**Kick-off memo: nursery changing dresser**

Parents with small nurseries want one piece for changing the baby and storing clothes. We need a three-drawer changing dresser, oval in plan, with a padded top. The carer stands at the long side, one hand on the child, and fetches clothes with the other.

**Room**
- At most 1,050 mm wide, and 650 mm from room wall to front, drawers shut. Skirting boards are up to 25 mm thick.
- A 100 mm high cleaner passes underneath.

**Changing top**
- Surface 850 to 1,050 mm above the floor, with a flat area of at least 650 x 380 mm.
- Child up to 11 kg. Proof load 500 N, sagging 3 mm at most.
- A barrier all round, at least 25 mm above the unloaded pad, edges rounded to 1.5 mm or more. It takes 250 N outward and passes the EN 12221 roll-off test.
- Leaks must not reach the clothes.

**Drawers**
- 10 kg each in use, 300 N proof. One takes packs 180 mm high.
- Open at least 250 mm and close softly.
- One-handed, for fingers 18 mm thick, pulls up to 100 N. Nothing projects from the fronts.
- Outside gaps under 5 mm, hand openings excepted.

**Tipping**
- Stands free with any one drawer open and holding 10 kg.
- With all three open, a 27.2 kg child (267 N) on one front must not bring it down, nor must 250 N forward at the rim. Wall anchoring may help here, but report what happens without it.

**Delivery**
- 3,000 a year. At most 50 kg, for two people to lift.
- Knocked down, no piece over 1 m, built at home with hand tools. It will be dragged about with full drawers.

This is a premium product: finish comes first, but cost is watched. We have a general furniture works (sheet, solid wood, veneer, upholstery, lacquering) and the usual suppliers of hardware, castings, tube and sheet metal, plastics, glass and textiles.

The designer's answer:

**What the child, the carer and the floor ask**

1. **Load cases.** The top takes 500 N, the rim 250 N outward, each drawer 300 N, and an open front 267 N. I estimate the dresser at 55.7 kg, or 546 N. If it rocks on two feet under every proof load, one foot carries (546 + 500 + 3 x 300) / 2 = 973 N.

**An oval that drawers can live in**

2. **A rounded rectangle, 940 x 524 mm with 200 mm corners.** A true ellipse at the limits, 1,050 x 600 mm, would also hold the changing area. But its front falls back 91 mm at 376 mm from the centre, against 30 mm here. That shortens the drawer sides, and leaves no flat for the bottom's groove.

3. **Seams inside the corners, at 376 mm from the centre.** Seams at the ends of the flats would give plain flat fronts, but only 650 mm wide even on a 1,050 mm body. Carrying the fronts 31° round each corner gives 746 mm on a 940 mm body. The skin is 15 mm moulded plywood. Its inner radius of 185 mm is 12 thicknesses, an easy bend.

4. **Flat boards hold the curves.** A 15 mm plywood wall, 420 x 710 mm, is glued into each end shell and carries the slides. Base and deck are 18 mm plywood. Two beech crossbars tie the walls between the drawers. Stub tenons on the rails and back, 6 mm into the shells, keep the fixed seams flush.

**A low pad behind a level rim**

5. **The deck lies straight over the top drawer, its top at 901 mm.** The pad's surface is then at 938.5 mm. The rim runs level at 995 mm, 56.5 mm above the pad. A dip to 969 mm in the middle, where forearms cross it, would leave only 30.5 mm. A child presses the foam down and gains depth, but a roller that doesn't sink may go over such a dip. For low sides that price is too high, so the carer's forearms cross a taller edge.

6. **Deck strength.** It spans 752 mm between the walls. With 8,000 N/mm² for plywood, sag = 500 x 752³ / (48 x 8,000 x 240,000) = 2.3 mm over its full width. At the front edge the upright top rail, 15 x 112 mm, is stiffer than the whole deck.

7. **Wet.** The pad is 36 mm foam in a stretch jersey cover with a waterproof membrane. Cams and battens sit on the deck's underside, so its top has no holes. A bead of silicone seals its edge, and the pad keeps 4 mm off the rim to give the bead room.

**How far a drawer may open**

8. **300 mm slides, not 400 mm.** The front glides stand 204 mm ahead of the centre. With the mass centre about 9 mm behind mid-depth, the righting moment is 546 x 0.213 = 116 Nm. The deep drawer weighs about 6.5 kg.
   - 300 mm: 116 − 6.5 x 9.81 x 0.3 = 97 Nm, against 267 x 0.358 = 96 Nm from the child. On an estimated mass that is a tie, so I don't count on it standing without the straps.
   - 400 mm: 90 Nm against 122 Nm. It tips.

   The price is that the rear 139 mm of each box's inside stays under the top.

9. **Two straps to the room's wall.** Without them, three open drawers leave 116 − 16.3 x 9.81 x 0.3 = 68 Nm against the child's 96 Nm. A 250 N pull at the rim gives 249 Nm against 116 Nm, even with the drawers shut. Ballast at the back, for a pull with all three open, would have to add about (249 − 68) / (9.81 x 0.43) = 43 kg, and at nearly 99 kg two people could no longer lift the built dresser. With all three drawers open, the straps share (249 − 68) / 0.88 = 206 N. A 50 mm stand-off clears the skirting board.

**A pull with nothing to catch on**

10. **A notch and a hidden pocket.** Each front has a notch 302 x 27 mm in its top edge. Behind it a pocket leaves a 4 mm lip, 23 mm high. A beech wedge closes the pocket and gives 20 mm of finger room at the lip. With 100 N over an 80 mm hand, the lip sees 100 x 23 / (80 x 4² / 6) = 11 N/mm² if taken as solid. It is only a few veneers, though, and those with upright grain carry nearly all of the bend.

11. **Boxes.** Sides and backs are 12 mm plywood, bottoms 6 mm in grooves. The 250 mm front gives 208 mm between the deep drawer's bottom and the crossbar above. The other fronts are 190 mm.

**Feet as far out as the corners allow**

12. **Die-cast A380 loops, 155 mm high with their glides.** The face has a 198 mm radius and follows the corner. Bent steel bar would need a second bend to follow it, and a welded plate. At 12,000 a year a die gives curve, taper, flange and gussets in one shot. Three M6 bolts, spread 84 mm across the diagonal, hold each foot to the base.

**Making it, 3,000 a year**

- *Back, rails and fronts:* veneers pressed on one shared form, 18,000 pressings a year, then trimmed and bored on a router. This asks for one thickness and one curve.
- *End shells:* pressed on a second form; rebates and mortises routed from the hollow side.
- *Base, deck, walls, drawer bottoms:* routed from flat sheet, with round inside corners.
- *Drawer sides and backs:* sawn from strip, grooved and drilled. No groove passes half the thickness.
- *Crossbars, battens, pull wedges:* sawn beech, then routed.
- *Feet:* 4 mm walls, hollow from behind, 2° draft on the loop; flange and sole faced, then powder-coated.
- *Pad and cover:* moulded foam; jersey cut flat, stretched and sewn to an elastic band.
- *Bought:* three pairs of soft-close ball slides rated 45 kg a pair, 24 cams with bolts, dowels, screws, tee nuts, glides, silicone and the wall restraint.

**Putting it together**

At the works, walls are glued into shells, battens and tee nuts fitted, and drawers built. At home:

1. Lay the back down; push on base and deck; lock the cams.
2. Add the bottom and top rails.
3. Screw the cabinet rails to the walls. Push on one end, fit the crossbars, then push on the other end. Every cam is reached through a drawer opening.
4. Bolt on the feet with their glides and stand the dresser up.
5. Fix the brackets and tighten the straps from above.
6. Run in the drawers and check the gaps. Take the drawers out to adjust the slides in their slots and add the lock screws, and run them in again. Run a thin bead of silicone round the deck, and lay in the covered pad once it has set.

**Check against the brief**

- Width: met, 940 mm. Wall to front: met, 524 + 50 = 574 mm, with skirting cleared.
- Cleaner underneath: met between the feet; the base is at 155 mm.
- Surface height: met, 938.5 mm. Flat area: met; 456 mm deep over a 650 mm length.
- Barrier: met, 56.5 mm all round, edges R2.
- Roll-off test: to be tested, with the level rim 56.5 mm above the pad.
- 500 N and 3 mm: met by calculation, 2.3 mm.
- 250 N on the rim: met for strength. The top rail alone, spanning between its tenons, sees about 12 N/mm², where birch plywood bears at least 30 or so.
- Leaks: to be tested. The deck's edge is a butt joint at front and back, with 0.5 mm of play at the round ends, and would let wet through on its own. The bead of silicone seals it all round before the pad goes in; it has to be cut to take the dresser apart.
- Drawer loads: 10 kg in use is met. The 300 N proof is met by calculation: under a spread load the bottom sees only about 4 N/mm², far below the plywood's strength, and with the deep drawer's own 64 N its slides carry 300 + 64 = 364 N. A pair rated 35 kg, or 343 N, would fall short, so the slides are rated 45 kg a pair, or 441 N, at some extra cost. The 27.2 kg child on an open slide is to be tested.
- Packs: met, 208 mm. Opening: met, 300 mm. Soft closing: met by the bought slides.
- Fingers and flush fronts: met, 20 mm. The 100 N pull isn't shown: the veneers' lay-up must be fixed and the lip worked out from it, and thickened if it falls short. One-handed opening: to be tested at the notch's ends, where a 726 mm box on 300 mm slides may rack.
- Gaps: met, 3 mm round the fronts and 0.5 mm at fixed seams.
- One drawer open with 10 kg: met; 98 x 0.131 = 13 Nm against 97 Nm.
- All drawers open with the child, and 250 N forward: missed standing free. With straps, which share 206 N, to be tested in real walls. It must be anchored.
- Mass: missed, about 55.7 kg against 50 kg. I keep the solid base and walls because their weight resists tipping. The drawers, 16.3 kg, travel in a carton of their own, which leaves about 39 kg for the rest. Question to the buyer: may the 50 kg count for each carton?
- Longest piece: met, 909 mm. Home assembly: to be tested.
- Dragging: met by calculation; about 70 N/mm² in a foot's legs, against a yield of about 160, at (546 + 294) / 2 = 420 N sideways, with full drawers, a friction of 1 and only two feet down.
- Cost: not costed; pieces, forms and the foot's die have to be priced at 3,000 a year before release.

**Mass, pull, cost and tests: not yet ready for release**

The model that follows is still over 50 kg, so the buyer's answer on the cartons holds up its release. So do the lip's strength, the pricing and the tests still open in the list above.

design.py (build123d, millimetres) builds the pieces and their assembly, and ends with product, the parts list, where each made piece names the folder of its shop programs. Its other words: bodies: what moves as one, the first standing still; joins: how the copies of a body hold; joints: a tree, each at 0 in the pose drawn; after: joints that move first; flexible: thin and springy; stops: copies that meet at the end of a range; order: each copy with the way it comes from, and how far; show: about six seconds of the product at work; carries: the load of its use; yearly: how many are made in a year; spec: the ratings, loads, sizes and flows of such a product. Part 1 of 2:

FILE: design.py
"""Oval three-drawer changing dresser of moulded birch plywood, on four die-cast loop feet."""
import math

from build123d import *


# Body: a rounded rectangle in plan, parted into two end shells, a back, two rails and three fronts
WIDTH, DEPTH, CORNER = 940, 524, 200
SKIN = 15  # moulded panels
BOARD = 18  # base, deck, crossbars and battens
SEAM = 376  # centre to the shells' edges and to the faces of the inner walls
SEAM_GAP, GAP = 0.5, 3  # beside the fixed panels, and round the drawer fronts
EDGE_R = 2
SHELL_LAND, FRONT_LAND = 231, 216.5  # centre to the narrow flats that blunt the acute edges of shells and fronts
FOOT_H, BOTTOM_RAIL_H, DEEP_FRONT_H, FRONT_H = 155, 86, 250, 190
RIM_Z = 995  # level all round, since a roller may go over a dip
CORNER_X, CORNER_Y = WIDTH / 2 - CORNER, DEPTH / 2 - CORNER
INNER_X, INNER_Y = WIDTH / 2 - SKIN, DEPTH / 2 - SKIN
RAIL_HALF = SEAM - SEAM_GAP

# Knock-down fittings: 15 mm cams for 34 mm bolts, with 8 x 30 dowels beside them
CAM_D, CAM_DEPTH, CAM_REACH = 15, 13.5, 34
BOLT_BORE, BOLT_PILOT, PILOT_DEPTH = 8, 5, 12
DOWEL_D, DOWEL_L, DOWEL_IN_FACE = 8, 30, 10
LONG_CAMS, LONG_DOWELS = (-224, 0, 224), (-192, 192)
BAR_CAM, BAR_DOWEL = -16, 16
BATTEN_CAMS, BATTEN_DOWELS = (-112, 112), (-80, 80)

# Drawers
FRONT_HEIGHTS = (DEEP_FRONT_H, FRONT_H, FRONT_H)
FRONT_Z = [FOOT_H + BOTTOM_RAIL_H + GAP + sum(h + GAP for h in FRONT_HEIGHTS[:i]) for i in range(3)]
TOP_RAIL_Z = FRONT_Z[2] + FRONT_H + GAP
OPENED = (0, 0, 174)
NOTCH_L, NOTCH_H, NOTCH_R = 302, 27, 10  # alike on all fronts
GRIP_L, GRIP_LIP = 320, 4  # finger pocket behind the notch
GRIP_H = 50
PLATE_L, PLATE_T, PLATE_RECESS = 350, 6, 2  # closes the pocket from behind; thickness and recess at its upper edge
PLATE_H, PLATE_LEAN = 65, 15  # the plate is a wedge, so that the pocket is 20 wide at the lip
BOX_T, SIDE_R, SIDE_DROP = 12, 4, 25
SIDE_L, SIDE_Y, SIDE_LIFT = 430, -229, 12  # length, front end and lower edge of a side
BACK_Y, BACK_DROP, DADO = 177, 5, 4  # the drawer's back is housed in the sides
BOTTOM_T, GROOVE_Z, GROOVE_DEPTH, PLAY = 6, 10, 5, 0.5
GROOVE_W = BOTTOM_T + PLAY
TONGUE_L, TONGUE_R, FRONT_GROOVE_L = 500, 4, 520  # the bottom enters the flat part of the front
PIN_D, PIN_L, PIN_IN_FACE = 6, 25, 8  # drawer dowels
JOINT_INSET = 32  # dowels and screws from the edges of a side
WOOD_SCREW_D, WOOD_SCREW_L, WOOD_SCREW_HOLE, WOOD_PILOT = 3.5, 30, 4, 2.5  # for backs and battens

# Carcass: an inner wall is glued into each shell and holds its curve, and tenons on rails and back keep the seams flush
DECK_Z = TOP_RAIL_Z + BOARD  # as low as the top drawer allows, so that a child sinks deep behind the rim
DECK_LEVEL, BASE_LEVEL = DECK_Z - BOARD / 2, FOOT_H + BOARD / 2
WALL_T, WALL_HALF, WALL_R, WALL_Z = 15, 210, 8, FOOT_H + BOARD
WALL_H = TOP_RAIL_Z - WALL_Z
FIT = 0.2  # play of the walls in their rebates and of the tenons in their mortises
TENON_Y, TENON_T, TENON_L, TENON_INSET = 220, 5, 6, 10
TENON_SPANS = [(low + TENON_INSET, high - TENON_INSET) for low, high in ((FOOT_H, FOOT_H + BOTTOM_RAIL_H), (TOP_RAIL_Z, RIM_Z))]
BAR_W, BAR_Y, BAR_DROP = 60, 175, 5  # crossbars between the drawers
BATTEN_L, BATTEN_SCREWS = 280, (-48, 48)  # battens on base and deck take the walls' bolts
BATTEN_LEVELS = (BASE_LEVEL + BOARD, 1), (DECK_LEVEL - BOARD, -1)
BAR_Z = [z + h - BAR_DROP for z, h in zip(FRONT_Z[:2], FRONT_HEIGHTS)]

# Side-mounted ball slides 45 x 300, which take up a room of 12.7 to 13.2
SLIDE_L, SLIDE_ROOM, SLIDE_STEEL, SLIDE_BALL, SLIDE_HOLE = 300, 13, 1.2, 3.5, 4.5
CABINET_RAIL_H, MIDDLE_RAIL_H, DRAWER_RAIL_H, BALL_Z = 45, 37.4, 29.8, 7.6
SLIDE_SLOT = 8
CABINET_SLOTS = (37, 165, 261)  # level, to set a front flush
DRAWER_SLOTS, LOCK_HOLES = (51, 249), (35, 265)  # upright, to set the gaps; two more screws then lock the drawer rail
SLIDE_Y, SLIDE_Z = -208, 55  # front end, and height over a side's lower edge
CATCH_Y = 8.5  # the catch lies beside the screw heads
SCREW_D, SCREW_PILOT, CABINET_SCREW_L, DRAWER_SCREW_L = 4, 2.8, 13, 10
STAGE = SLIDE_L / 2  # each of a slide's two stages runs half of the stroke
BOX_OUT = SEAM - SLIDE_ROOM
BOX_IN = BOX_OUT - BOX_T

# Feet: a loop that follows the corner
FOOT_R, FOOT_T, FOOT_EDGE = 198, 13, 3
FOOT_W, FOOT_END_R = 146, 68
SLOT_W, SLOT_END_R, SLOT_Z = 62, 28, 70
FOOT_STEP = 1.5  # the loop stays clear of the panels above it
FOOT_WALL, FOOT_DRAFT, SOLE_STOCK = 4, 2, 0.7  # hollow from behind
FLANGE_T, FLANGE_W, FLANGE_TIP, FLANGE_TIP_W, FLANGE_R, FLANGE_DRAFT = 5.5, 164, 116, 124, 15, 1
RIB_X, RIB_T, RIB_H, RIB_ROOT, RIB_TIP = 53, 4, 50, 188.5, 120  # a gusset from each leg to the flange
FOOT_BOLTS = ((-42, -152), (42, -152), (0, -129))  # M6 into tee nuts in the base
FOOT_BOLT_HOLE, SEAT_D, SEAT_T = 6.6, 14, 4
NUT_HOLE, NUT_SEAT_D, NUT_SINK = 8, 20, 1.5  # the nuts are sunk, since the walls slide in over them
GLIDE_D, GLIDE_T, GLIDE_HOLE, GLIDE_X, GLIDE_Y = 9, 2, 4, (-11, 11), -190  # one at each end of the flat sole

# Pad and wall restraint
PAD_GAP, PAD_R = 4, 6  # the gap leaves room for the silicone that seals the deck's edge
PAD_T, CLOTH, ELASTIC_T, HEM, SEAM_LAP = 36, 0.5, 1, 30, 10
STRAP_X, STRAP_W, STRAP_T, STAND_OFF = (-96, 96), 20, 1.5, 50  # the stand-off from the room's wall clears a skirting board
STRAP_HOLE, STRAP_SCREW_L, STRAP_PILOT_DEPTH = 4.5, 45, 30
BRACKET_W, BRACKET_LEG, BRACKET_T, BRACKET_EYE = 30, 20, 2, 14

FROM_BELOW = (Align.CENTER, Align.CENTER, Align.MIN)
FROM_ABOVE = (Align.CENTER, Align.CENTER, Align.MAX)
ON_EDGE = (Align.CENTER, Align.MIN)
SIDES = (-1, 1)
FOOT_PLACES = [Location((x * CORNER_X, y * CORNER_Y, 0), turn) for x, y, turn in ((-1, -1, -45), (1, -1, 45), (1, 1, 135), (-1, 1, -135))]
NUT_PLACES = [place * Pos(x, y) for place in FOOT_PLACES for x, y in FOOT_BOLTS]


def plan(inset):
    """The body's outline, drawn in by inset."""
    with BuildSketch() as outline:
        RectangleRounded(WIDTH - 2 * inset, DEPTH - 2 * inset, CORNER - inset)
    return outline.sketch


def moulding(height, x0, x1, y0, y1):
    """The stretch of the curved wall that lies in a window of the plan."""
    with BuildPart() as panel:
        with BuildSketch():
            add(plan(0))
            add(plan(SKIN), mode=Mode.SUBTRACT)
            with Locations(((x0 + x1) / 2, (y0 + y1) / 2)):
                Rectangle(x1 - x0, y1 - y0, mode=Mode.INTERSECT)
        extrude(amount=height)
    return panel.part


def long_edges(panel):
    """The upper and lower edges of a curved panel, without those of its ends."""
    ends = [edge for face in panel.faces().filter_by(Axis.X) if abs(face.center().X) < SEAM + 1 for edge in face.edges()]
    return [edge for edge in panel.edges() if edge not in ends and abs(edge.tangent_at().Z) < 0.5]


def rim_panel(z, *window):
    """A moulded panel from the height z up to the level rim."""
    with BuildPart() as panel:
        add(moulding(RIM_Z - z, *window))
        fillet(long_edges(panel), EDGE_R)
    return panel.part


def face_bores(seat, cams, dowels):
    """What a joint takes from the panel that a board butts on: pilots for cam bolts, and dowel holes."""
    with BuildPart() as bores:
        with Locations(*[(x, 0) for x in cams]):
            Cylinder(BOLT_PILOT / 2, PILOT_DEPTH, align=FROM_ABOVE)
        for x in dowels:
            with Locations((x, 0)):
                Cylinder(DOWEL_D / 2, DOWEL_IN_FACE + 0.5, align=FROM_ABOVE)
    return seat * bores.part


def edge_bores(seat, cams, dowels):
    """What a joint takes from the board's edge: cam housings, bolt bores and dowel holes."""
    with BuildPart() as bores:
        with Locations(*[(x, 0) for x in cams]):
            Cylinder(BOLT_BORE / 2, CAM_REACH, align=FROM_BELOW)
            with Locations(CAM_IN_JOINT):
                Cylinder(CAM_D / 2, CAM_DEPTH, align=FROM_ABOVE)
        for x in dowels:
            with Locations((x, 0)):
                Cylinder(DOWEL_D / 2, DOWEL_L - DOWEL_IN_FACE + 1.5, align=FROM_BELOW)
    return seat * bores.part


def joint(origin, into, cam_face, cams, dowels):
    """A butt joint: its z runs into the board's edge, its y to the face that shows the cams."""
    return Plane(origin, x_dir=Vector(cam_face).cross(Vector(into)), z_dir=into).location, cams, dowels


def long_joint(side, z, up):
    """The front (side -1) or rear edge of the base or deck."""
    return joint((0, side * INNER_Y, z), (0, -side, 0), (0, 0, up), LONG_CAMS, LONG_DOWELS)


def bar_joint(side, y, z):
    return joint((side * SEAM, y, z), (-side, 0, 0), (0, 0, 1), (-side * BAR_CAM,), (-side * BAR_DOWEL,))


def batten_joint(side, z, up):
    return joint((side * SEAM, 0, z), (-side, 0, 0), (0, 0, up), BATTEN_CAMS, BATTEN_DOWELS)


CAM_IN_JOINT = Plane((0, BOARD / 2, CAM_REACH), x_dir=(1, 0, 0), z_dir=(0, 1, 0)).location
BATTEN_SCREW_PLACES = [Location((x, BOARD / 2, BAR_W / 2), (-90, 0, 0)) for x in BATTEN_SCREWS]


def tenons(side, spans, z):
    """Stub tenons on both ends of a front (side -1) or rear panel whose lower edge is at the height z."""
    reach = SEAM_GAP + TENON_L
    with BuildPart() as stubs:
        with BuildSketch(Plane.XZ.offset(-side * TENON_Y)):
            for low, high in spans:
                with Locations((RAIL_HALF, low - z)):
                    Rectangle(reach, high - low, align=(Align.MIN, Align.MIN))
                with Locations((SEAM + TENON_L, low - z), (SEAM + TENON_L, high - z)):  # the cutter leaves a cove at each end
                    Circle(reach, mode=Mode.SUBTRACT)
        extrude(amount=TENON_T / 2, both=True)
        mirror(about=Plane.YZ)
    return stubs.part


def make_end_shell():
    with BuildPart() as shell:
        add(rim_panel(FOOT_H, SEAM, WIDTH, -DEPTH, DEPTH))
        Box(2 * WIDTH, 2 * SHELL_LAND, 2 * RIM_Z, mode=Mode.INTERSECT)
        with BuildSketch(Plane.YZ.offset(SEAM)), Locations((0, BOARD + WALL_H / 2)):  # rebates for the inner wall
            RectangleRounded(2 * WALL_HALF + FIT, WALL_H + FIT, WALL_R)
        extrude(amount=WALL_T, mode=Mode.SUBTRACT)
        with BuildSketch(Plane.YZ.offset(SEAM)):  # mortises
            for low, high in TENON_SPANS:
                with Locations(*[(s * TENON_Y, (low + high) / 2 - FOOT_H) for s in SIDES]):
                    SlotOverall(high - low, TENON_T + FIT, rotation=90)
        extrude(amount=TENON_L + PLAY, mode=Mode.SUBTRACT)
    return shell.part


def make_back_panel():
    with BuildPart() as back:
        add(rim_panel(FOOT_H, -RAIL_HALF, RAIL_HALF, 0, DEPTH))
        add(tenons(1, TENON_SPANS, FOOT_H))
        for level in (BASE_LEVEL, DECK_LEVEL):
            add(face_bores(*long_joint(1, level - FOOT_H, 1)), mode=Mode.SUBTRACT)
        with Locations(*[Location((x, INNER_Y, DECK_LEVEL - FOOT_H), (90, 0, 0)) for x in STRAP_X]):
            Hole(STRAP_HOLE / 2, SKIN)
    return back.part


def make_top_rail():
    with BuildPart() as rail:
        add(rim_panel(TOP_RAIL_Z, -RAIL_HALF, RAIL_HALF, -DEPTH, 0))
        add(tenons(-1, TENON_SPANS[1:], TOP_RAIL_Z))
        add(face_bores(*long_joint(-1, BOARD / 2, -1)), mode=Mode.SUBTRACT)
    return rail.part


def make_bottom_rail():
    with BuildPart() as rail:
        add(moulding(BOTTOM_RAIL_H, -RAIL_HALF, RAIL_HALF, -DEPTH, 0))
        fillet(long_edges(rail), EDGE_R)
        add(tenons(-1, TENON_SPANS[:1], FOOT_H))
        add(face_bores(*long_joint(-1, BOARD / 2, 1)), mode=Mode.SUBTRACT)
    return rail.part


def oval_board(up):
    """Base or deck, with play at its round ends. Cams and battens are on the inner face, so that the deck's top is unbroken."""
    with BuildPart() as board:
        with BuildSketch():
            RectangleRounded(2 * (INNER_X - PLAY), 2 * INNER_Y, CORNER - SKIN)
        extrude(amount=BOARD)
        for side in SIDES:
            add(edge_bores(*long_joint(side, BOARD / 2, up)), mode=Mode.SUBTRACT)
            with Locations(batten_joint(side, BOARD / 2 + up * BOARD, up)[0]), Locations(*BATTEN_SCREW_PLACES):
                Hole(WOOD_PILOT / 2, WOOD_SCREW_L + 2)
    return board.part


def make_base():
    with BuildPart() as base:
        add(oval_board(1))
        with Locations((0, 0, BOARD)), Locations(*NUT_PLACES):
            CounterBoreHole(NUT_HOLE / 2, NUT_SEAT_D / 2, NUT_SINK, BOARD)
    return base.part


def make_deck():
    with BuildPart() as deck:
        add(oval_board(-1))
        with Locations(*[Location((x, INNER_Y, BOARD / 2), (-90, 0, 0)) for x in STRAP_X]):
            Hole(SCREW_PILOT / 2, STRAP_PILOT_DEPTH)
    return deck.part


def inner_wall(side):
    with BuildPart() as wall:
        with BuildSketch(Plane.YZ.offset(side * SEAM)):
            RectangleRounded(2 * WALL_HALF, WALL_H, WALL_R, align=ON_EDGE)
        extrude(amount=side * WALL_T)
        for z, up in BATTEN_LEVELS:
            add(face_bores(*batten_joint(side, z - WALL_Z, up)), mode=Mode.SUBTRACT)
        for z in BAR_Z:
            add(face_bores(*bar_joint(side, BAR_Y, z - WALL_Z)), mode=Mode.SUBTRACT)
        with Locations(*[slide_place(side, z + SIDE_LIFT - WALL_Z) for z in FRONT_Z]), Locations(*[(-x, 0) for x in CABINET_SLOTS]):
            Hole(SCREW_PILOT / 2, CABINET_SCREW_L - PLAY)
    return wall.part


def make_left_wall():
    return inner_wall(-1)


def make_right_wall():
    return inner_wall(1)


def make_crossbar():
    with BuildPart() as bar:
        Box(2 * SEAM, BAR_W, BOARD)
        fillet(bar.edges().filter_by(Axis.X), EDGE_R)
        for side in SIDES:
            add(edge_bores(*bar_joint(side, 0, 0)), mode=Mode.SUBTRACT)
    return bar.part


def make_batten():
    with BuildPart() as batten:
        Box(BATTEN_L, BOARD, BAR_W, align=FROM_BELOW)
        fillet(batten.edges().filter_by(Axis.X), EDGE_R)
        add(edge_bores(Location(), BATTEN_CAMS, BATTEN_DOWELS), mode=Mode.SUBTRACT)
        with Locations(*BATTEN_SCREW_PLACES):
            CounterSinkHole(WOOD_SCREW_HOLE / 2, WOOD_SCREW_D, BOARD, 90)
    return batten.part


def side_height(front_h):
    return front_h - SIDE_LIFT - SIDE_DROP


def joint_levels(front_h):
    """Heights of the dowels and screws over the lower edge of a drawer's box."""
    return JOINT_INSET, side_height(front_h) - JOINT_INSET


def pin_places(side, front_h):
    return [Location((side * (BOX_IN + BOX_T / 2), SIDE_Y, z), (-90, 0, 0)) for z in joint_levels(front_h)]


def back_screw_places(side, front_h):
    return [Location((side * BOX_OUT, BACK_Y + BOX_T / 2, z), (0, side * 90, 0)) for z in joint_levels(front_h)]


def slide_place(side, box_z):
    return Plane((side * SEAM, SLIDE_Y, box_z + SLIDE_Z), x_dir=(0, -1, 0), z_dir=(-side, 0, 0)).location


def make_drawer_front(height=FRONT_H):
    with BuildPart() as front:
        add(moulding(height, GAP - SEAM, SEAM - GAP, -DEPTH, 0))
        fillet(long_edges(front), EDGE_R)
        split(bisect_by=Plane.XZ.offset(FRONT_LAND))
        for length, drop, start in ((NOTCH_L, NOTCH_H, 0), (GRIP_L, GRIP_H, GRIP_LIP)):  # notch, and finger pocket
            with BuildSketch(Plane.XZ.offset(DEPTH / 2 - start)):
                with Locations((0, height)):
                    RectangleRounded(length, 2 * drop, NOTCH_R)
            extrude(amount=-SKIN, mode=Mode.SUBTRACT)
        with BuildSketch(Plane.XZ.offset(-SIDE_Y)):  # housings for the sides
            with Locations((0, SIDE_LIFT + side_height(height) / 2)), GridLocations(BOX_IN + BOX_OUT, 0, 2, 1):
                RectangleRounded(BOX_T + PLAY, side_height(height) + PLAY, SIDE_R)
        extrude(amount=-SKIN, mode=Mode.SUBTRACT)
        with BuildSketch(Plane.XZ.offset(INNER_Y)):  # groove for the bottom
            with Locations((0, SIDE_LIFT + GROOVE_Z + GROOVE_W / 2)):
                SlotOverall(FRONT_GROOVE_L, GROOVE_W)
        extrude(amount=GROOVE_DEPTH, mode=Mode.SUBTRACT)
        with Locations((0, 0, SIDE_LIFT)), Locations(*pin_places(-1, height), *pin_places(1, height)):
            Hole(PIN_D / 2, PIN_IN_FACE)
    return front.part


def make_deep_front():
    return make_drawer_front(DEEP_FRONT_H)


def plate_section():
    """The wedge with its back upright; its slanted face is glued to the drawer's front."""
    lean = math.radians(PLATE_LEAN)
    low = -PLATE_H * math.cos(lean)
    return [(0, 0), (-PLATE_H * math.sin(lean), low), (PLATE_T, low), (PLATE_T, -PLATE_T * math.tan(lean))]


RECESS_H = GRIP_H * math.cos(math.radians(PLATE_LEAN))


def make_grip_plate():
    with BuildPart() as plate:
        with BuildSketch(Plane.YZ):
            Polygon(*plate_section(), align=None)
        extrude(amount=PLATE_L / 2, both=True)
        with BuildSketch(Plane.XZ.offset(-PLATE_RECESS)):
            RectangleRounded(GRIP_L, 2 * RECESS_H, NOTCH_R)
        extrude(amount=PLATE_H, mode=Mode.SUBTRACT)
    return plate.part


def drawer_side(side, front_h):
    with BuildPart() as board:
        with BuildSketch(Plane.XZ.offset(-SIDE_Y)):
            with Locations((side * (BOX_IN + BOX_T / 2), 0)):
                RectangleRounded(BOX_T, side_height(front_h), SIDE_R, align=ON_EDGE)
        extrude(amount=-SIDE_L)
        with Locations((side * BOX_IN, 0, GROOVE_Z)):  # groove for the bottom
            Box(2 * GROOVE_DEPTH, DEPTH, GROOVE_W, align=FROM_BELOW, mode=Mode.SUBTRACT)
        with Locations((side * BOX_IN, BACK_Y + BOX_T / 2, 0)):  # housing for the back
            Box(2 * DADO, BOX_T + PLAY, front_h, align=FROM_BELOW, mode=Mode.SUBTRACT)
        with Locations(*pin_places(side, front_h)):
            Hole(PIN_D / 2, PIN_L - PIN_IN_FACE + 2)
        with Locations(*back_screw_places(side, front_h)):
            CounterSinkHole(WOOD_SCREW_HOLE / 2, WOOD_SCREW_D, BOX_T, 90)
        with Locations(slide_place(side, 0)), Locations(*[(-x, 0, SLIDE_ROOM) for x in DRAWER_SLOTS]):
            Hole(SCREW_PILOT / 2, DRAWER_SCREW_L - PLAY)
    return board.part


def make_drawer_left_side():
    return drawer_side(-1, FRONT_H)


def make_drawer_right_side():
    return drawer_side(1, FRONT_H)


def make_deep_left_side():
    return drawer_side(-1, DEEP_FRONT_H)


def make_deep_right_side():
    return drawer_side(1, DEEP_FRONT_H)


def make_drawer_back(front_h=FRONT_H):
    with BuildPart() as board:
        with BuildSketch(Plane.YZ):
            with Locations((BACK_Y + BOX_T / 2, 0)):
                RectangleRounded(BOX_T, side_height(front_h) - BACK_DROP, EDGE_R, align=ON_EDGE)
        extrude(amount=BOX_IN + DADO, both=True)
        with Locations((0, BACK_Y, GROOVE_Z)):  # groove for the bottom
            Box(WIDTH, 2 * GROOVE_DEPTH, GROOVE_W, align=FROM_BELOW, mode=Mode.SUBTRACT)
        with Locations(*back_screw_places(-1, front_h), *back_screw_places(1, front_h)):
            Hole(WOOD_PILOT / 2, WOOD_SCREW_L + 2)
    return board.part


def make_deep_back():
    return make_drawer_back(DEEP_FRONT_H)

def make_drawer_bottom():
    reach = GROOVE_DEPTH - PLAY
    with BuildPart() as board:
        with BuildSketch() as outline:
            add(plan(SKIN + PLAY))
            with Locations((0, BACK_Y + reach)):
                Rectangle(2 * (BOX_IN + reach), DEPTH, align=(Align.CENTER, Align.MAX), mode=Mode.INTERSECT)
            with Locations((0, -INNER_Y)):
                Rectangle(TONGUE_L, 2 * reach)
            fillet(outline.vertices().filter_by_position(Axis.X, -CORNER_X + 1, CORNER_X - 1).group_by(Axis.Y)[1], TONGUE_R)
        extrude(amount=BOTTOM_T)
    return board.part


def loop(half, end_r, low):
    """A U that tapers from half its width at the body to a round end whose tip is at the height low."""
    high = FOOT_H - low - end_r
    lean = math.atan2(half, high) - math.asin(end_r / math.hypot(half, high))
    x, z = end_r * math.cos(lean), low + end_r - end_r * math.sin(lean)
    top = (half + FOOT_T * math.tan(lean), FOOT_H + FOOT_T)
    with BuildSketch() as shape:
        with BuildLine():
            ThreePointArc((-x, z), (0, low), (x, z))
            Polyline((x, z), top, (-top[0], top[1]), (-x, z))
        make_face()
    return shape.sketch


def foot_loop(wall):
    """The solid loop, or with a wall the hollow in its back: drafted along y, with a face curved like the corner."""
    start = FOOT_R - 3 * FOOT_T
    inset = wall - (FOOT_R - FOOT_T - start) * math.tan(math.radians(FOOT_DRAFT))
    with BuildPart() as body:
        with BuildSketch(Plane.XZ.offset(start)):
            add(loop(FOOT_W / 2 - inset, FOOT_END_R - inset, inset + (GLIDE_T if wall else 0)))
            add(loop(SLOT_W / 2 + inset, SLOT_END_R + inset, SLOT_Z - inset), mode=Mode.SUBTRACT)
        extrude(amount=3 * FOOT_T + 1, taper=FOOT_DRAFT)
        with BuildSketch():
            Circle(FOOT_R - wall)
            Circle(FOOT_R - FOOT_T, mode=Mode.SUBTRACT)
        extrude(amount=FOOT_H + FOOT_T / 2, mode=Mode.INTERSECT)
        face = body.faces().filter_by(GeomType.CYLINDER).sort_by(SortBy.RADIUS)[-1]
        fillet([edge for edge in face.edges() if edge.center().Z < FOOT_H], FOOT_EDGE - wall / 2)
    return body.part


def foot_hollow():
    with BuildPart() as hollow:
        add(foot_loop(FOOT_WALL))
        split(bisect_by=Plane((0, -FOOT_R, FOOT_H - FLANGE_T), z_dir=(0, math.tan(math.radians(FLANGE_DRAFT)), -1)))
        roof = [edge for face in hollow.faces().sort_by(Axis.Z)[-2:] for edge in face.edges()]
        fillet([edge for edge in roof if math.hypot(edge.center().X, edge.center().Y) > FOOT_R - FOOT_T + 1], 0.8)
    return hollow.part


def foot_casting(stock):
    """The foot as it leaves the die, with stock on the top of its flange and on its sole."""
    slope = math.tan(math.radians(FLANGE_DRAFT))
    run = FOOT_R - FLANGE_TIP
    with BuildPart() as slab:  # the flange's thickness, thinner toward the tip
        with BuildSketch(Plane.YZ):
            with Locations((-FOOT_R, FOOT_H)):
                Polygon((0, -FLANGE_T), (run, run * slope - FLANGE_T), (run, stock), (0, stock + run * slope), align=None)
        extrude(amount=FOOT_W, both=True)
    with BuildPart() as flange:
        with BuildSketch() as outline:
            Polygon((-FLANGE_W / 2, -FOOT_R), (FLANGE_W / 2, -FOOT_R), (FLANGE_TIP_W / 2, -FLANGE_TIP), (-FLANGE_TIP_W / 2, -FLANGE_TIP), align=None)
            fillet(outline.vertices().group_by(Axis.Y)[-1], FLANGE_R)
            Circle(FOOT_R - FOOT_T, mode=Mode.INTERSECT)
        extrude(amount=FOOT_H + FOOT_T)
        add(slab.part, mode=Mode.INTERSECT)
    with BuildPart() as ribs:
        with BuildSketch(Plane.XZ.offset(RIB_ROOT)), Locations(*[(s * RIB_X, FOOT_H - FLANGE_T / 4) for s in SIDES]):
            Rectangle(RIB_T, RIB_H, align=(Align.CENTER, Align.MAX))
        extrude(amount=RIB_TIP - RIB_ROOT, taper=FLANGE_DRAFT)
        split(bisect_by=Plane((0, -RIB_TIP, FOOT_H - FLANGE_T / 2), z_dir=(0, FLANGE_T / 2 - RIB_H, RIB_ROOT - RIB_TIP)))
    with BuildPart() as casting:
        add(foot_loop(0))
        split(bisect_by=Plane((0, -FOOT_R, FOOT_H - FOOT_STEP), z_dir=(0, slope, -1)))
        split(bisect_by=Plane((0, FOOT_T - FOOT_R, GLIDE_T - SOLE_STOCK), z_dir=(0, math.tan(math.radians(FOOT_DRAFT)), 1)))
        add(foot_hollow(), mode=Mode.SUBTRACT)
        add(flange.part)
        ledges = casting.faces().filter_by(GeomType.PLANE).filter_by_position(Axis.Z, FOOT_H - FOOT_STEP, FOOT_H - FOOT_STEP / 2)
        fillet([ledge.edges().sort_by(SortBy.LENGTH)[-1] for ledge in ledges], 0.6)
        add(ribs.part)
        fillet([edge for edge in casting.edges(Select.NEW) if edge.length > RIB_H / 2], 0.6)
    return casting.part


def make_foot():
    with BuildPart() as foot:
        add(foot_casting(0))
        with Locations((0, 0, GLIDE_T)):  # faced top and sole
            Box(FOOT_R, 3 * FOOT_R, FOOT_H - GLIDE_T, align=FROM_BELOW, mode=Mode.INTERSECT)
        with Locations(*[(x, y, FOOT_H - SEAT_T) for x, y in FOOT_BOLTS]):
            Hole(FOOT_BOLT_HOLE / 2, FLANGE_T)
            Cylinder(SEAT_D / 2, FLANGE_T, align=FROM_ABOVE, mode=Mode.SUBTRACT)
        with Locations(*[(x, GLIDE_Y, GLIDE_T) for x in GLIDE_X]):
            Hole(GLIDE_HOLE / 2, 2 * FOOT_WALL)
    return foot.part


def make_pad():
    with BuildPart() as pad:
        add(plan(SKIN + PAD_GAP + CLOTH))
        extrude(amount=PAD_T)
        fillet(pad.edges().group_by(Axis.Z)[-1], PAD_R - CLOTH)
    return pad.part


def make_pad_cover():
    with BuildPart() as cover:
        add(plan(SKIN + PAD_GAP))
        extrude(amount=PAD_T + CLOTH)
        fillet(cover.edges().group_by(Axis.Z)[-1], PAD_R)
        add(make_pad(), mode=Mode.SUBTRACT)
    return cover.part


# Bought parts

def turned(*outline):
    with BuildPart() as part:
        with BuildSketch(Plane.XZ):
            Polygon(*outline, align=None)
        revolve(axis=Axis.Z)
    return part.part


def make_cover_hem():
    with BuildPart() as hem:  # an elastic band that laps the cover's edge and draws in under the pad
        with BuildSketch():
            add(plan(SKIN + PAD_GAP - ELASTIC_T))
            add(plan(SKIN + PAD_GAP + HEM), mode=Mode.SUBTRACT)
        extrude(amount=ELASTIC_T + SEAM_LAP)
        with BuildSketch(Plane.XY.offset(ELASTIC_T)):
            add(plan(SKIN + PAD_GAP))
        extrude(amount=SEAM_LAP, mode=Mode.SUBTRACT)
    return hem.part


def make_cam():
    with BuildPart() as cam:
        Cylinder(CAM_D / 2, 13, align=FROM_ABOVE)
        with Locations((1.1, 0, -3)):  # off-centre track that draws the bolt's head in
            Cylinder(5, 10, align=FROM_ABOVE, mode=Mode.SUBTRACT)
        with BuildSketch(Plane.XZ):  # slot for the neck
            with Locations((6.75, -BOARD / 2)):
                Rectangle(7.5, 4.6)
        revolve(axis=Axis.Z, revolution_arc=200, mode=Mode.SUBTRACT)
        with Locations((CAM_D / 2, 0, -5.3)):  # mouth
            Box(CAM_D, 7.4, 13, align=FROM_ABOVE, mode=Mode.SUBTRACT)
        with PolarLocations(0, 2, angular_range=180):
            Box(7.5, 1.3, 4.4, mode=Mode.SUBTRACT)
    return cam.part


def make_cam_bolt():
    return turned((0, -11), (3.1, -11), (3.1, 0), (3.75, 0), (3.75, 1.5), (3, 1.5), (3, 24.9), (2, 25.9), (2, 29.9), (3.4, 30.4), (3.4, 31.6), (2.6, 32.4), (0, 32.4))


def make_dowel(d, length, in_face):
    low, high = -in_face, length - in_face
    return turned((0, low), (d / 2 - 1, low), (d / 2, low + 1), (d / 2, high - 1), (d / 2 - 1, high), (0, high))


def make_wood_screw(d, length):
    with BuildPart() as screw:
        add(turned((0, -length), (0.15, -length), (d / 2, 1.2 * d - length), (d / 2, -d / 2), (d, 0), (0, 0)))
        with PolarLocations(0, 2, angular_range=180):
            Box(d, 0.8, 2, mode=Mode.SUBTRACT)
    return screw.part


def make_pan_screw(length):
    r = SCREW_D / 2
    with BuildPart() as screw:
        add(turned((0, -length), (0.15, -length), (r, 3 - length), (r, 0), (SCREW_D, 0), (SCREW_D, 0.8), (2.5, 1.8), (0, 1.8)))
        with Locations((0, 0, 1.8)), PolarLocations(0, 2, angular_range=180):
            Box(SCREW_D, 0.8, 2, mode=Mode.SUBTRACT)
    return screw.part


def make_wall_plug():
    return turned((SCREW_PILOT / 2, -40), (3, -40), (3, 0), (SCREW_PILOT / 2, 0))


def make_foot_bolt():
    with BuildPart() as bolt:
        add(turned((0, -20), (2.4, -20), (3, -19.4), (3, 0), (5.25, 0), (5.25, 0.5), (4.75, 1.3), (2.1, 3.3), (0, 3.3)))
        with BuildSketch(Plane.XY.offset(1.2)):
            RegularPolygon(2, 6, major_radius=False)
        extrude(amount=3, mode=Mode.SUBTRACT)
    return bolt.part


def make_tee_nut():
    return turned((3, -10.7), (3.85, -10.7), (3.85, 0), (9.5, 0), (9.5, 1.3), (3, 1.3))


def make_glide():
    head, stem, barb = GLIDE_D / 2, GLIDE_HOLE / 2 - 0.05, GLIDE_HOLE / 2 + 0.35
    with BuildPart() as glide:  # the split stem's barb springs out inside the hollow of the foot
        add(turned((0, 0), (head - 0.5, 0), (head, 0.5), (head, GLIDE_T), (stem, GLIDE_T), (stem, 7.7), (barb, 7.7), (barb, 8.1), (1.4, 10.5), (0, 10.5)))
        with Locations((0, 0, GLIDE_T / 2)):
            Box(1.4, 2 * barb, 10, align=FROM_BELOW, mode=Mode.SUBTRACT)
    return glide.part


def make_strap_bracket():
    with BuildPart() as bracket:
        Box(BRACKET_W, BRACKET_LEG, BRACKET_T, align=FROM_BELOW)
        with Locations((0, (BRACKET_LEG + BRACKET_T) / 2)):
            Box(BRACKET_W, BRACKET_T, BRACKET_LEG, align=FROM_BELOW)
            with Locations((0, 0, BRACKET_EYE)):
                Box(STRAP_W + 2, BRACKET_T, 2 * STRAP_T, align=FROM_ABOVE, mode=Mode.SUBTRACT)
        fillet(bracket.edges().filter_by(Axis.Y).group_by(Axis.Z)[-1], EDGE_R)
        Hole(STRAP_HOLE / 2)
    return bracket.part


def make_strap():
    reach = STAND_OFF - 2 * BRACKET_EYE
    with BuildPart() as strap:  # a loop through two brackets, drawn tight by its tail
        with BuildSketch(Plane.YZ), Locations(((BRACKET_LEG + BRACKET_T) / 2, STAND_OFF / 2)):
            RectangleRounded(BRACKET_T + 2 * STRAP_T, reach + 2 * STRAP_T, STRAP_T)
            Rectangle(BRACKET_T, reach, mode=Mode.SUBTRACT)
        extrude(amount=STRAP_W / 2, both=True)
        with Locations((0, BRACKET_LEG / 2 - STRAP_T / 2, STAND_OFF / 2)):  # buckle and tail
            Box(STRAP_W + 6, 6, reach - 4, align=(Align.CENTER, Align.MAX, Align.CENTER))
            Box(STRAP_W, 2 * STRAP_W, STRAP_T, align=(Align.CENTER, Align.MAX, Align.CENTER))
    return strap.part


def channel(height, web, lip, turned_in, back, front):
    """One rail of a slide, its edges turned in over the balls."""
    deep, low = abs(lip - web), min(web, lip)
    with BuildPart() as rail:
        with BuildSketch(Plane.YZ.offset(back)):
            with Locations((0, low + deep / 2)):
                Rectangle(height, deep)
                Rectangle(height - 2 * SLIDE_STEEL, deep - 2 * SLIDE_STEEL, mode=Mode.SUBTRACT)
                with Locations((0, math.copysign(SLIDE_STEEL, lip - web))):
                    Rectangle(height - 2 * SLIDE_STEEL - 2 * turned_in, deep, mode=Mode.SUBTRACT)
        extrude(amount=front - back)
    return rail.part


def ball_rows(x, outer, inner):
    return Locations(*[Location((x, s * (outer + inner - 2 * SLIDE_STEEL) / 4, BALL_Z), (0, 90, 0)) for s in SIDES])


def make_cabinet_rail():
    with BuildPart() as rail:
        add(channel(CABINET_RAIL_H, 0, SLIDE_ROOM - 1.8, 1.5, -SLIDE_L, 0))
        with ball_rows(-SLIDE_L / 2, CABINET_RAIL_H, MIDDLE_RAIL_H):
            Cylinder(SLIDE_BALL / 2 + 0.05, SLIDE_L, mode=Mode.SUBTRACT)
        with Locations((1.5 - SLIDE_L, 0)):  # rear stop with its buffer
            Box(3, CABINET_RAIL_H / 3, SLIDE_ROOM, align=FROM_BELOW)
        with Locations(*[(-3.5, s * (CABINET_RAIL_H / 2 - 1.5), BALL_Z) for s in SIDES]):  # front stops for the ball cage
            Box(7, 2.4, SLIDE_BALL)
        with BuildSketch(), Locations(*[(-x, 0) for x in CABINET_SLOTS]):
            SlotOverall(SLIDE_SLOT, SLIDE_HOLE)
        extrude(amount=SLIDE_STEEL, mode=Mode.SUBTRACT)
    return rail.part


def make_middle_rail():
    with BuildPart() as rail:
        add(channel(MIDDLE_RAIL_H, 3.4, SLIDE_ROOM - 1.4, 1.5, 3 - SLIDE_L, -1))
        with BuildSketch(), Locations(*[(-x - 12, 0) for x in CABINET_SLOTS]):  # windows over the screws
            SlotOverall(34, 10)
        extrude(amount=SLIDE_ROOM, mode=Mode.SUBTRACT)
        with Locations((-4.5, CATCH_Y, 3.4)):  # lug that the catch pulls on
            Box(3, 5, 4.6, align=FROM_BELOW)
        for middle, outer, inner in ((-0.74, CABINET_RAIL_H, MIDDLE_RAIL_H), (-0.26, MIDDLE_RAIL_H, DRAWER_RAIL_H)):
            with ball_rows(middle * SLIDE_L, outer, inner):
                Cylinder(SLIDE_BALL / 2, 0.44 * SLIDE_L)
    return rail.part


def make_drawer_rail():
    with BuildPart() as rail:
        add(channel(DRAWER_RAIL_H, SLIDE_ROOM, 5.2, 0, 3 - SLIDE_L, 0))
        with ball_rows(-SLIDE_L / 2, MIDDLE_RAIL_H, DRAWER_RAIL_H):
            Cylinder(SLIDE_BALL / 2 + 0.05, SLIDE_L, mode=Mode.SUBTRACT)
        with BuildSketch(), Locations(*[(-x, 0) for x in DRAWER_SLOTS]):
            SlotOverall(SLIDE_SLOT, SLIDE_HOLE, rotation=90)
        extrude(amount=SLIDE_ROOM, mode=Mode.SUBTRACT)
        with Locations(*[(-x, 0) for x in LOCK_HOLES]):
            Hole(SLIDE_HOLE / 2)
    return rail.part


def make_slide_catch():
    barb, web = -6 - STAGE, SLIDE_ROOM - SLIDE_STEEL
    with BuildPart() as catch:
        with BuildSketch(Plane.XZ.offset(-CATCH_Y)):
            Polygon((0, web), (barb - 12, web), (barb - 12, 9.5), (barb, 6.5), (barb, 10), (-2.7, 10), (-2.7, 6.5), (0, 6.5), align=None)
        extrude(amount=0.75, both=True)
    return catch.part


# Where the copies stand. Each carcass joint: the panel that takes the bolts, the board that takes the cams, the joint
WALLS = ["Left wall-1", "Right wall-1"]
BATTENS = [(WALLS[s > 0], batten_joint(s, z, up)) for z, up in BATTEN_LEVELS for s in SIDES]
JOINTS = [
    *[(WALLS[s > 0], f"Crossbar-{i + 1}", bar_joint(s, BAR_Y, z)) for i, z in enumerate(BAR_Z) for s in SIDES],
    *[(wall, f"Batten-{k + 1}", edge) for k, (wall, edge) in enumerate(BATTENS)],
    *[(panel, "Base-1", long_joint(s, BASE_LEVEL, 1)) for s, panel in zip(SIDES, ("Bottom rail-1", "Back panel-1"))],
    *[(panel, "Deck-1", long_joint(s, DECK_LEVEL, -1)) for s, panel in zip(SIDES, ("Top rail-1", "Back panel-1"))],
]
BOLTS = [(panel, board, seat * Pos(x, 0)) for panel, board, (seat, cams, _) in JOINTS for x in cams]
DOWELS = [(panel, board, seat * Pos(x, 0)) for panel, board, (seat, _, dowels) in JOINTS for x in dowels]
CAM_TURN = 90
CAM_PLACES = [seat * CAM_IN_JOINT * Rot(0, 0, 90 - CAM_TURN) for _, _, seat in BOLTS]
FRONT_PLACES = [Pos(0, -out, z) for out, z in zip(OPENED, FRONT_Z)]
BOX_PLACES = [place * Pos(0, 0, SIDE_LIFT) for place in FRONT_PLACES]
SLIDES = [(slide_place(s, z + SIDE_LIFT), out) for z, out in zip(FRONT_Z, OPENED) for s in SIDES]
STRAP_PLACES = [Location((x, DEPTH / 2, DECK_LEVEL), (-90, 0, 0)) for x in STRAP_X]
ANCHOR_PLACES = [place * Location((0, 0, STAND_OFF), (0, 180, 0)) for place in STRAP_PLACES]


def stages(out):
    """How far the middle rails stand out of the cabinet rails, and the drawer out of the middle rails."""
    return max(out - STAGE, 0), min(out, STAGE)


def copies(name, count, group=0):
    """The names of one group of count copies."""
    return [f"{name}-{group * count + k + 1}" for k in range(count)]


def fittings(name, places, panel):
    return [f"{name}-{k + 1}" for k, place in enumerate(places) if place[0] == panel]


def way(place):
    return [round(v, 6) for v in place.z_axis.direction]


def put(names, direction, travel=60):
    return {"put": names, "from": list(direction), "travel": travel}


def drawer_boards(i):
    """Front, left side, right side and back of a drawer, counted from the floor."""
    return [f"Drawer {name}-{i}" if i else f"Deep {name}-1" for name in ("front", "left side", "right side", "back")]


def drawer_copies(i):
    counts = {"Grip plate": 1, "Drawer bottom": 1, "Drawer dowel": 4, "Back screw": 4, "Drawer rail": 2, "Slide catch": 2, "Drawer rail screw": 8}
    return drawer_boards(i) + [copy for name, count in counts.items() for copy in copies(name, count, i)]


def drawer_joins(i):
    front, *sides, _ = drawer_boards(i)
    pins = [[pin, board, "glue"] for s in (0, 1) for pin in copies("Drawer dowel", 2, 2 * i + s) for board in (front, sides[s])]
    return [[f"Grip plate-{i + 1}", front, "glue"], *[[side, front, "glue"] for side in sides], *pins]


def drawer_steps(i):
    front, left, right, back = drawer_boards(i)
    steps = [{"put": [back]}]
    for k, (s, side) in enumerate(zip(SIDES, (left, right)), 2 * i):
        steps += [put(names, (s, 0, 0)) for names in ([side], copies("Back screw", 2, k), [f"Drawer rail-{k + 1}", f"Slide catch-{k + 1}"], copies("Drawer rail screw", 4, k))]
    steps += [put([f"Drawer bottom-{i + 1}"], FORWARD, DEPTH), put(copies("Drawer dowel", 4, i), FORWARD), put([front], FORWARD), put([f"Grip plate-{i + 1}"], REARWARD)]
    return [{"group": f"drawer {i + 1}", "steps": steps}, put([f"@drawer {i + 1}"], FORWARD, DEPTH)]


def bolts_in(panel, inward):
    """A panel's cam bolts are screwed in and its dowels glued in."""
    return put(fittings("Cam bolt", BOLTS, panel) + fittings("Dowel", DOWELS, panel), inward)


def aside(first, steps, direction):
    """A piece is fitted out aside, and then pushed on."""
    return [{"group": f"{first} fitted", "steps": [{"put": [first]}, *steps]}, put([f"@{first} fitted"], direction, DEPTH)]


def battens_on(i, inward):
    return [put(copies("Batten", 2, i), inward), put(copies("Batten screw", 4, i), inward)]


def end_steps(i):
    """A shell gets its inner wall and the cabinet rails, and goes onto tenons, battens and crossbars at once."""
    inward, slides = (-SIDES[i], 0, 0), range(i, 6, 2)
    rails = [f"{rail} rail-{k + 1}" for k in slides for rail in ("Cabinet", "Middle")]
    screws = [screw for k in slides for screw in copies("Cabinet rail screw", 3, k)]
    return aside(f"End shell-{i + 1}", [*[put(names, inward) for names in ([WALLS[i]], rails, screws)], bolts_in(WALLS[i], inward)], (SIDES[i], 0, 0))


def restraint_steps(k):
    """The far bracket is screwed to the room's wall first; with the dresser in its place, the strap is pulled tight from above."""
    wall = [{"put": [f"Wall plug-{k}"]}, put([f"Strap bracket-{k + 2}"], FORWARD), put([f"Strap screw-{k + 2}"], FORWARD)]
    return [put([f"Strap bracket-{k}"], REARWARD), put([f"Strap screw-{k}"], REARWARD), {"group": f"anchor {k}", "steps": wall},
            put([f"@anchor {k}"], REARWARD), {"put": [f"Wall strap-{k}"], "in_place": "threaded"}]


def lock(panel):
    return [put([f"Cam-{k + 1}"], way(cam), 100) | {"turn": {"at": list(cam.position), "axis": way(cam), "angle": CAM_TURN}}
            for k, cam in enumerate(CAM_PLACES) if BOLTS[k][0] == panel]


def slide(body, on, place, out):
    return {"name": body, "type": "slide", "on": on, "moves": body, "at": list(place.position), "axis": FORWARD, "range": [-out, STAGE - out]}


def pull(i, out):
    middle, drawer = (there - here for there, here in zip(stages(out), stages(OPENED[i])))
    return {"move": {f"drawer {i + 1}": drawer, f"middle rail {2 * i + 1}": middle, f"middle rail {2 * i + 2}": middle}, "seconds": 1.1}


def pan_screw(length):
    return {"bought": f"low pan-head wood screw {SCREW_D} x {length}, head 8 x 1.8", **STEEL, "grams": round(0.5 + 0.06 * length, 1),
            "threads": [{"male": True, "d": SCREW_D, "pitch": -1.8, "from": [0, 0, 0], "to": [0, 0, -length]}]}


UP, DOWN, FORWARD, REARWARD = (0, 0, 1), (0, 0, -1), (0, -1, 0), (0, 1, 0)
PAINTED = {"material": "plywood", "finish": "#f1f1ee paint"}
STEEL = {"material": "zinc steel", "finish": "zinc steel"}
SLIDE = {"bought": "soft-close telescopic ball slide 45 x 300 with end stops, release catch and slotted holes, 45 kg a pair", **STEEL}
BOARDS = ["End shell", "Back panel", "Top rail", "Bottom rail", "Base", "Deck", "Left wall", "Right wall", "Drawer bottom",
          *[f"{size} {name}" for size in ("Drawer", "Deep") for name in ("front", "left side", "right side", "back")]]

product = {
    "name": "Oval three-drawer changing dresser",
    "yearly": 3000,

    "pieces": {
        **{name: {"folder": name.lower().replace(" ", "_"), **PAINTED} for name in BOARDS},
        **{name: {"folder": name.lower().replace(" ", "_"), **PAINTED, "material": "beech"} for name in ("Crossbar", "Batten", "Grip plate")},
        "Foot": {"folder": "foot", "material": "aluminium A380", "finish": "#9a9ca8 paint"},
        "Pad": {"folder": "pad", "material": "foam", "finish": "white foam"},
        # The cover is a fitted sheet: one piece of stretch cotton jersey, backed with a waterproof polyurethane membrane
        "Pad cover": {"folder": "pad_cover", "material": "fabric", "finish": "#f6f6fa fabric"},
        "Cover hem": {"bought": "knitted elastic band 40 x 1, by the metre", "material": "fabric", "finish": "#f6f6fa fabric", "grams": 40},
        "Cabinet rail": {**SLIDE, "grams": 178},
        "Middle rail": {**SLIDE, "grams": 168},
        "Drawer rail": {**SLIDE, "grams": 132},
        "Slide catch": {**SLIDE, "material": "PA6", "finish": "black plastic", "grams": 2, "flexible": True},
        "Cam": {"bought": "cabinet cam fitting 15 x 13, board 18, for bolt 24 or 34, zinc", "material": "zinc", "finish": "zinc", "grams": 7.9},
        "Cam bolt": {"bought": "cam connector bolt 34, wood thread, 5 mm hole, for 15 mm cam", **STEEL, "grams": 8.7,
                     "threads": [{"male": True, "d": 6.2, "pitch": -2.2, "from": [0, 0, 0], "to": [0, 0, -11]}]},
        "Dowel": {"bought": "beech furniture dowel 8 x 30", "material": "beech", "finish": "beech", "grams": 1},
        "Drawer dowel": {"bought": "beech furniture dowel 6 x 25", "material": "beech", "finish": "beech", "grams": 0.5},
        "Tee nut": {"bought": "pronged T-nut M6 x 12, flange 19, steel", "material": "mild steel", "finish": "zinc steel", "grams": 4.4,
                    "threads": [{"male": False, "d": 6, "pitch": 1, "from": [0, 0, -10.7], "to": [0, 0, 1.3]}]},
        "Foot bolt": {"bought": "ISO7380 M6x20"},
        "Cabinet rail screw": pan_screw(CABINET_SCREW_L),
        "Drawer rail screw": pan_screw(DRAWER_SCREW_L),
        "Back screw": {"bought": "WOOD 3.5x30"},
        "Batten screw": {"bought": "WOOD 3.5x30"},
        "Glide": {"bought": "nylon snap-in glide 9 x 2, split barbed stem for a 4 mm hole", "material": "PA6", "finish": "grey plastic", "grams": 0.3},
        "Wall strap": {"bought": "furniture anti-tip strap 20 x 400, webbing with ladder buckle", "material": "fabric", "finish": "white fabric", "grams": 10},
        "Strap bracket": {"bought": "anti-tip angle bracket 20 x 22 x 30 x 2 with strap slot", **STEEL, "grams": 17},
        "Strap screw": pan_screw(STRAP_SCREW_L),
        "Wall plug": {"bought": "nylon wall plug 6 x 40", "material": "PA6", "finish": "grey plastic", "grams": 1},
    },
    "bodies": {"carcass": [], **{f"middle rail {k + 1}": [f"Middle rail-{k + 1}"] for k in range(6)}, **{f"drawer {i + 1}": drawer_copies(i) for i in range(3)}},
    "joins": [
        *[[f"Dowel-{k + 1}", panel, "glue"] for k, (panel, _, _) in enumerate(DOWELS)],
        *[[glide, f"Foot-{k + 1}", "snap"] for k in range(4) for glide in copies("Glide", 2, k)],
        *[[wall, shell, "glue"] for wall, shell in zip(WALLS, copies("End shell", 2))],
        *[[batten, board, "glue"] for i, board in enumerate(("Base-1", "Deck-1")) for batten in copies("Batten", 2, i)],
        *[[f"Wall strap-{k}", f"Strap bracket-{n}", "tie"] for k in (1, 2) for n in (k, k + 2)],
        *[join for i in range(3) for join in drawer_joins(i)],
        ["Pad cover-1", "Cover hem-1", "sew"],
        ["Cover hem-1", "Deck-1", "rests"],
    ],
    # The stops end the stroke, and a drawer comes right out only when both its catches are lifted
    "joints": [
        *[slide(f"middle rail {2 * i + 1}", "carcass", place, stages(out)[0]) for i, (place, out) in enumerate(SLIDES[::2])],
        *[slide(f"middle rail {2 * i + 2}", "carcass", place, stages(out)[0]) | {"after": {f"drawer {i + 1}": STAGE - stages(out)[1]}} for i, (place, out) in enumerate(SLIDES[1::2])],
        *[slide(f"drawer {i + 1}", f"middle rail {2 * i + 1}", place, stages(out)[1]) for i, (place, out) in enumerate(SLIDES[::2])],
    ],
    "stops": [
        *[{"joint": f"middle rail {k + 1}", "at": STAGE - stages(out)[0], "between": [f"Middle rail-{k + 1}", f"Cabinet rail-{k + 1}"]} for k, (_, out) in enumerate(SLIDES)],
        *[{"joint": f"drawer {i + 1}", "at": STAGE - stages(out)[1], "between": [f"Slide catch-{2 * i + 1}", f"Middle rail-{2 * i + 1}"]} for i, out in enumerate(OPENED)],
    ],
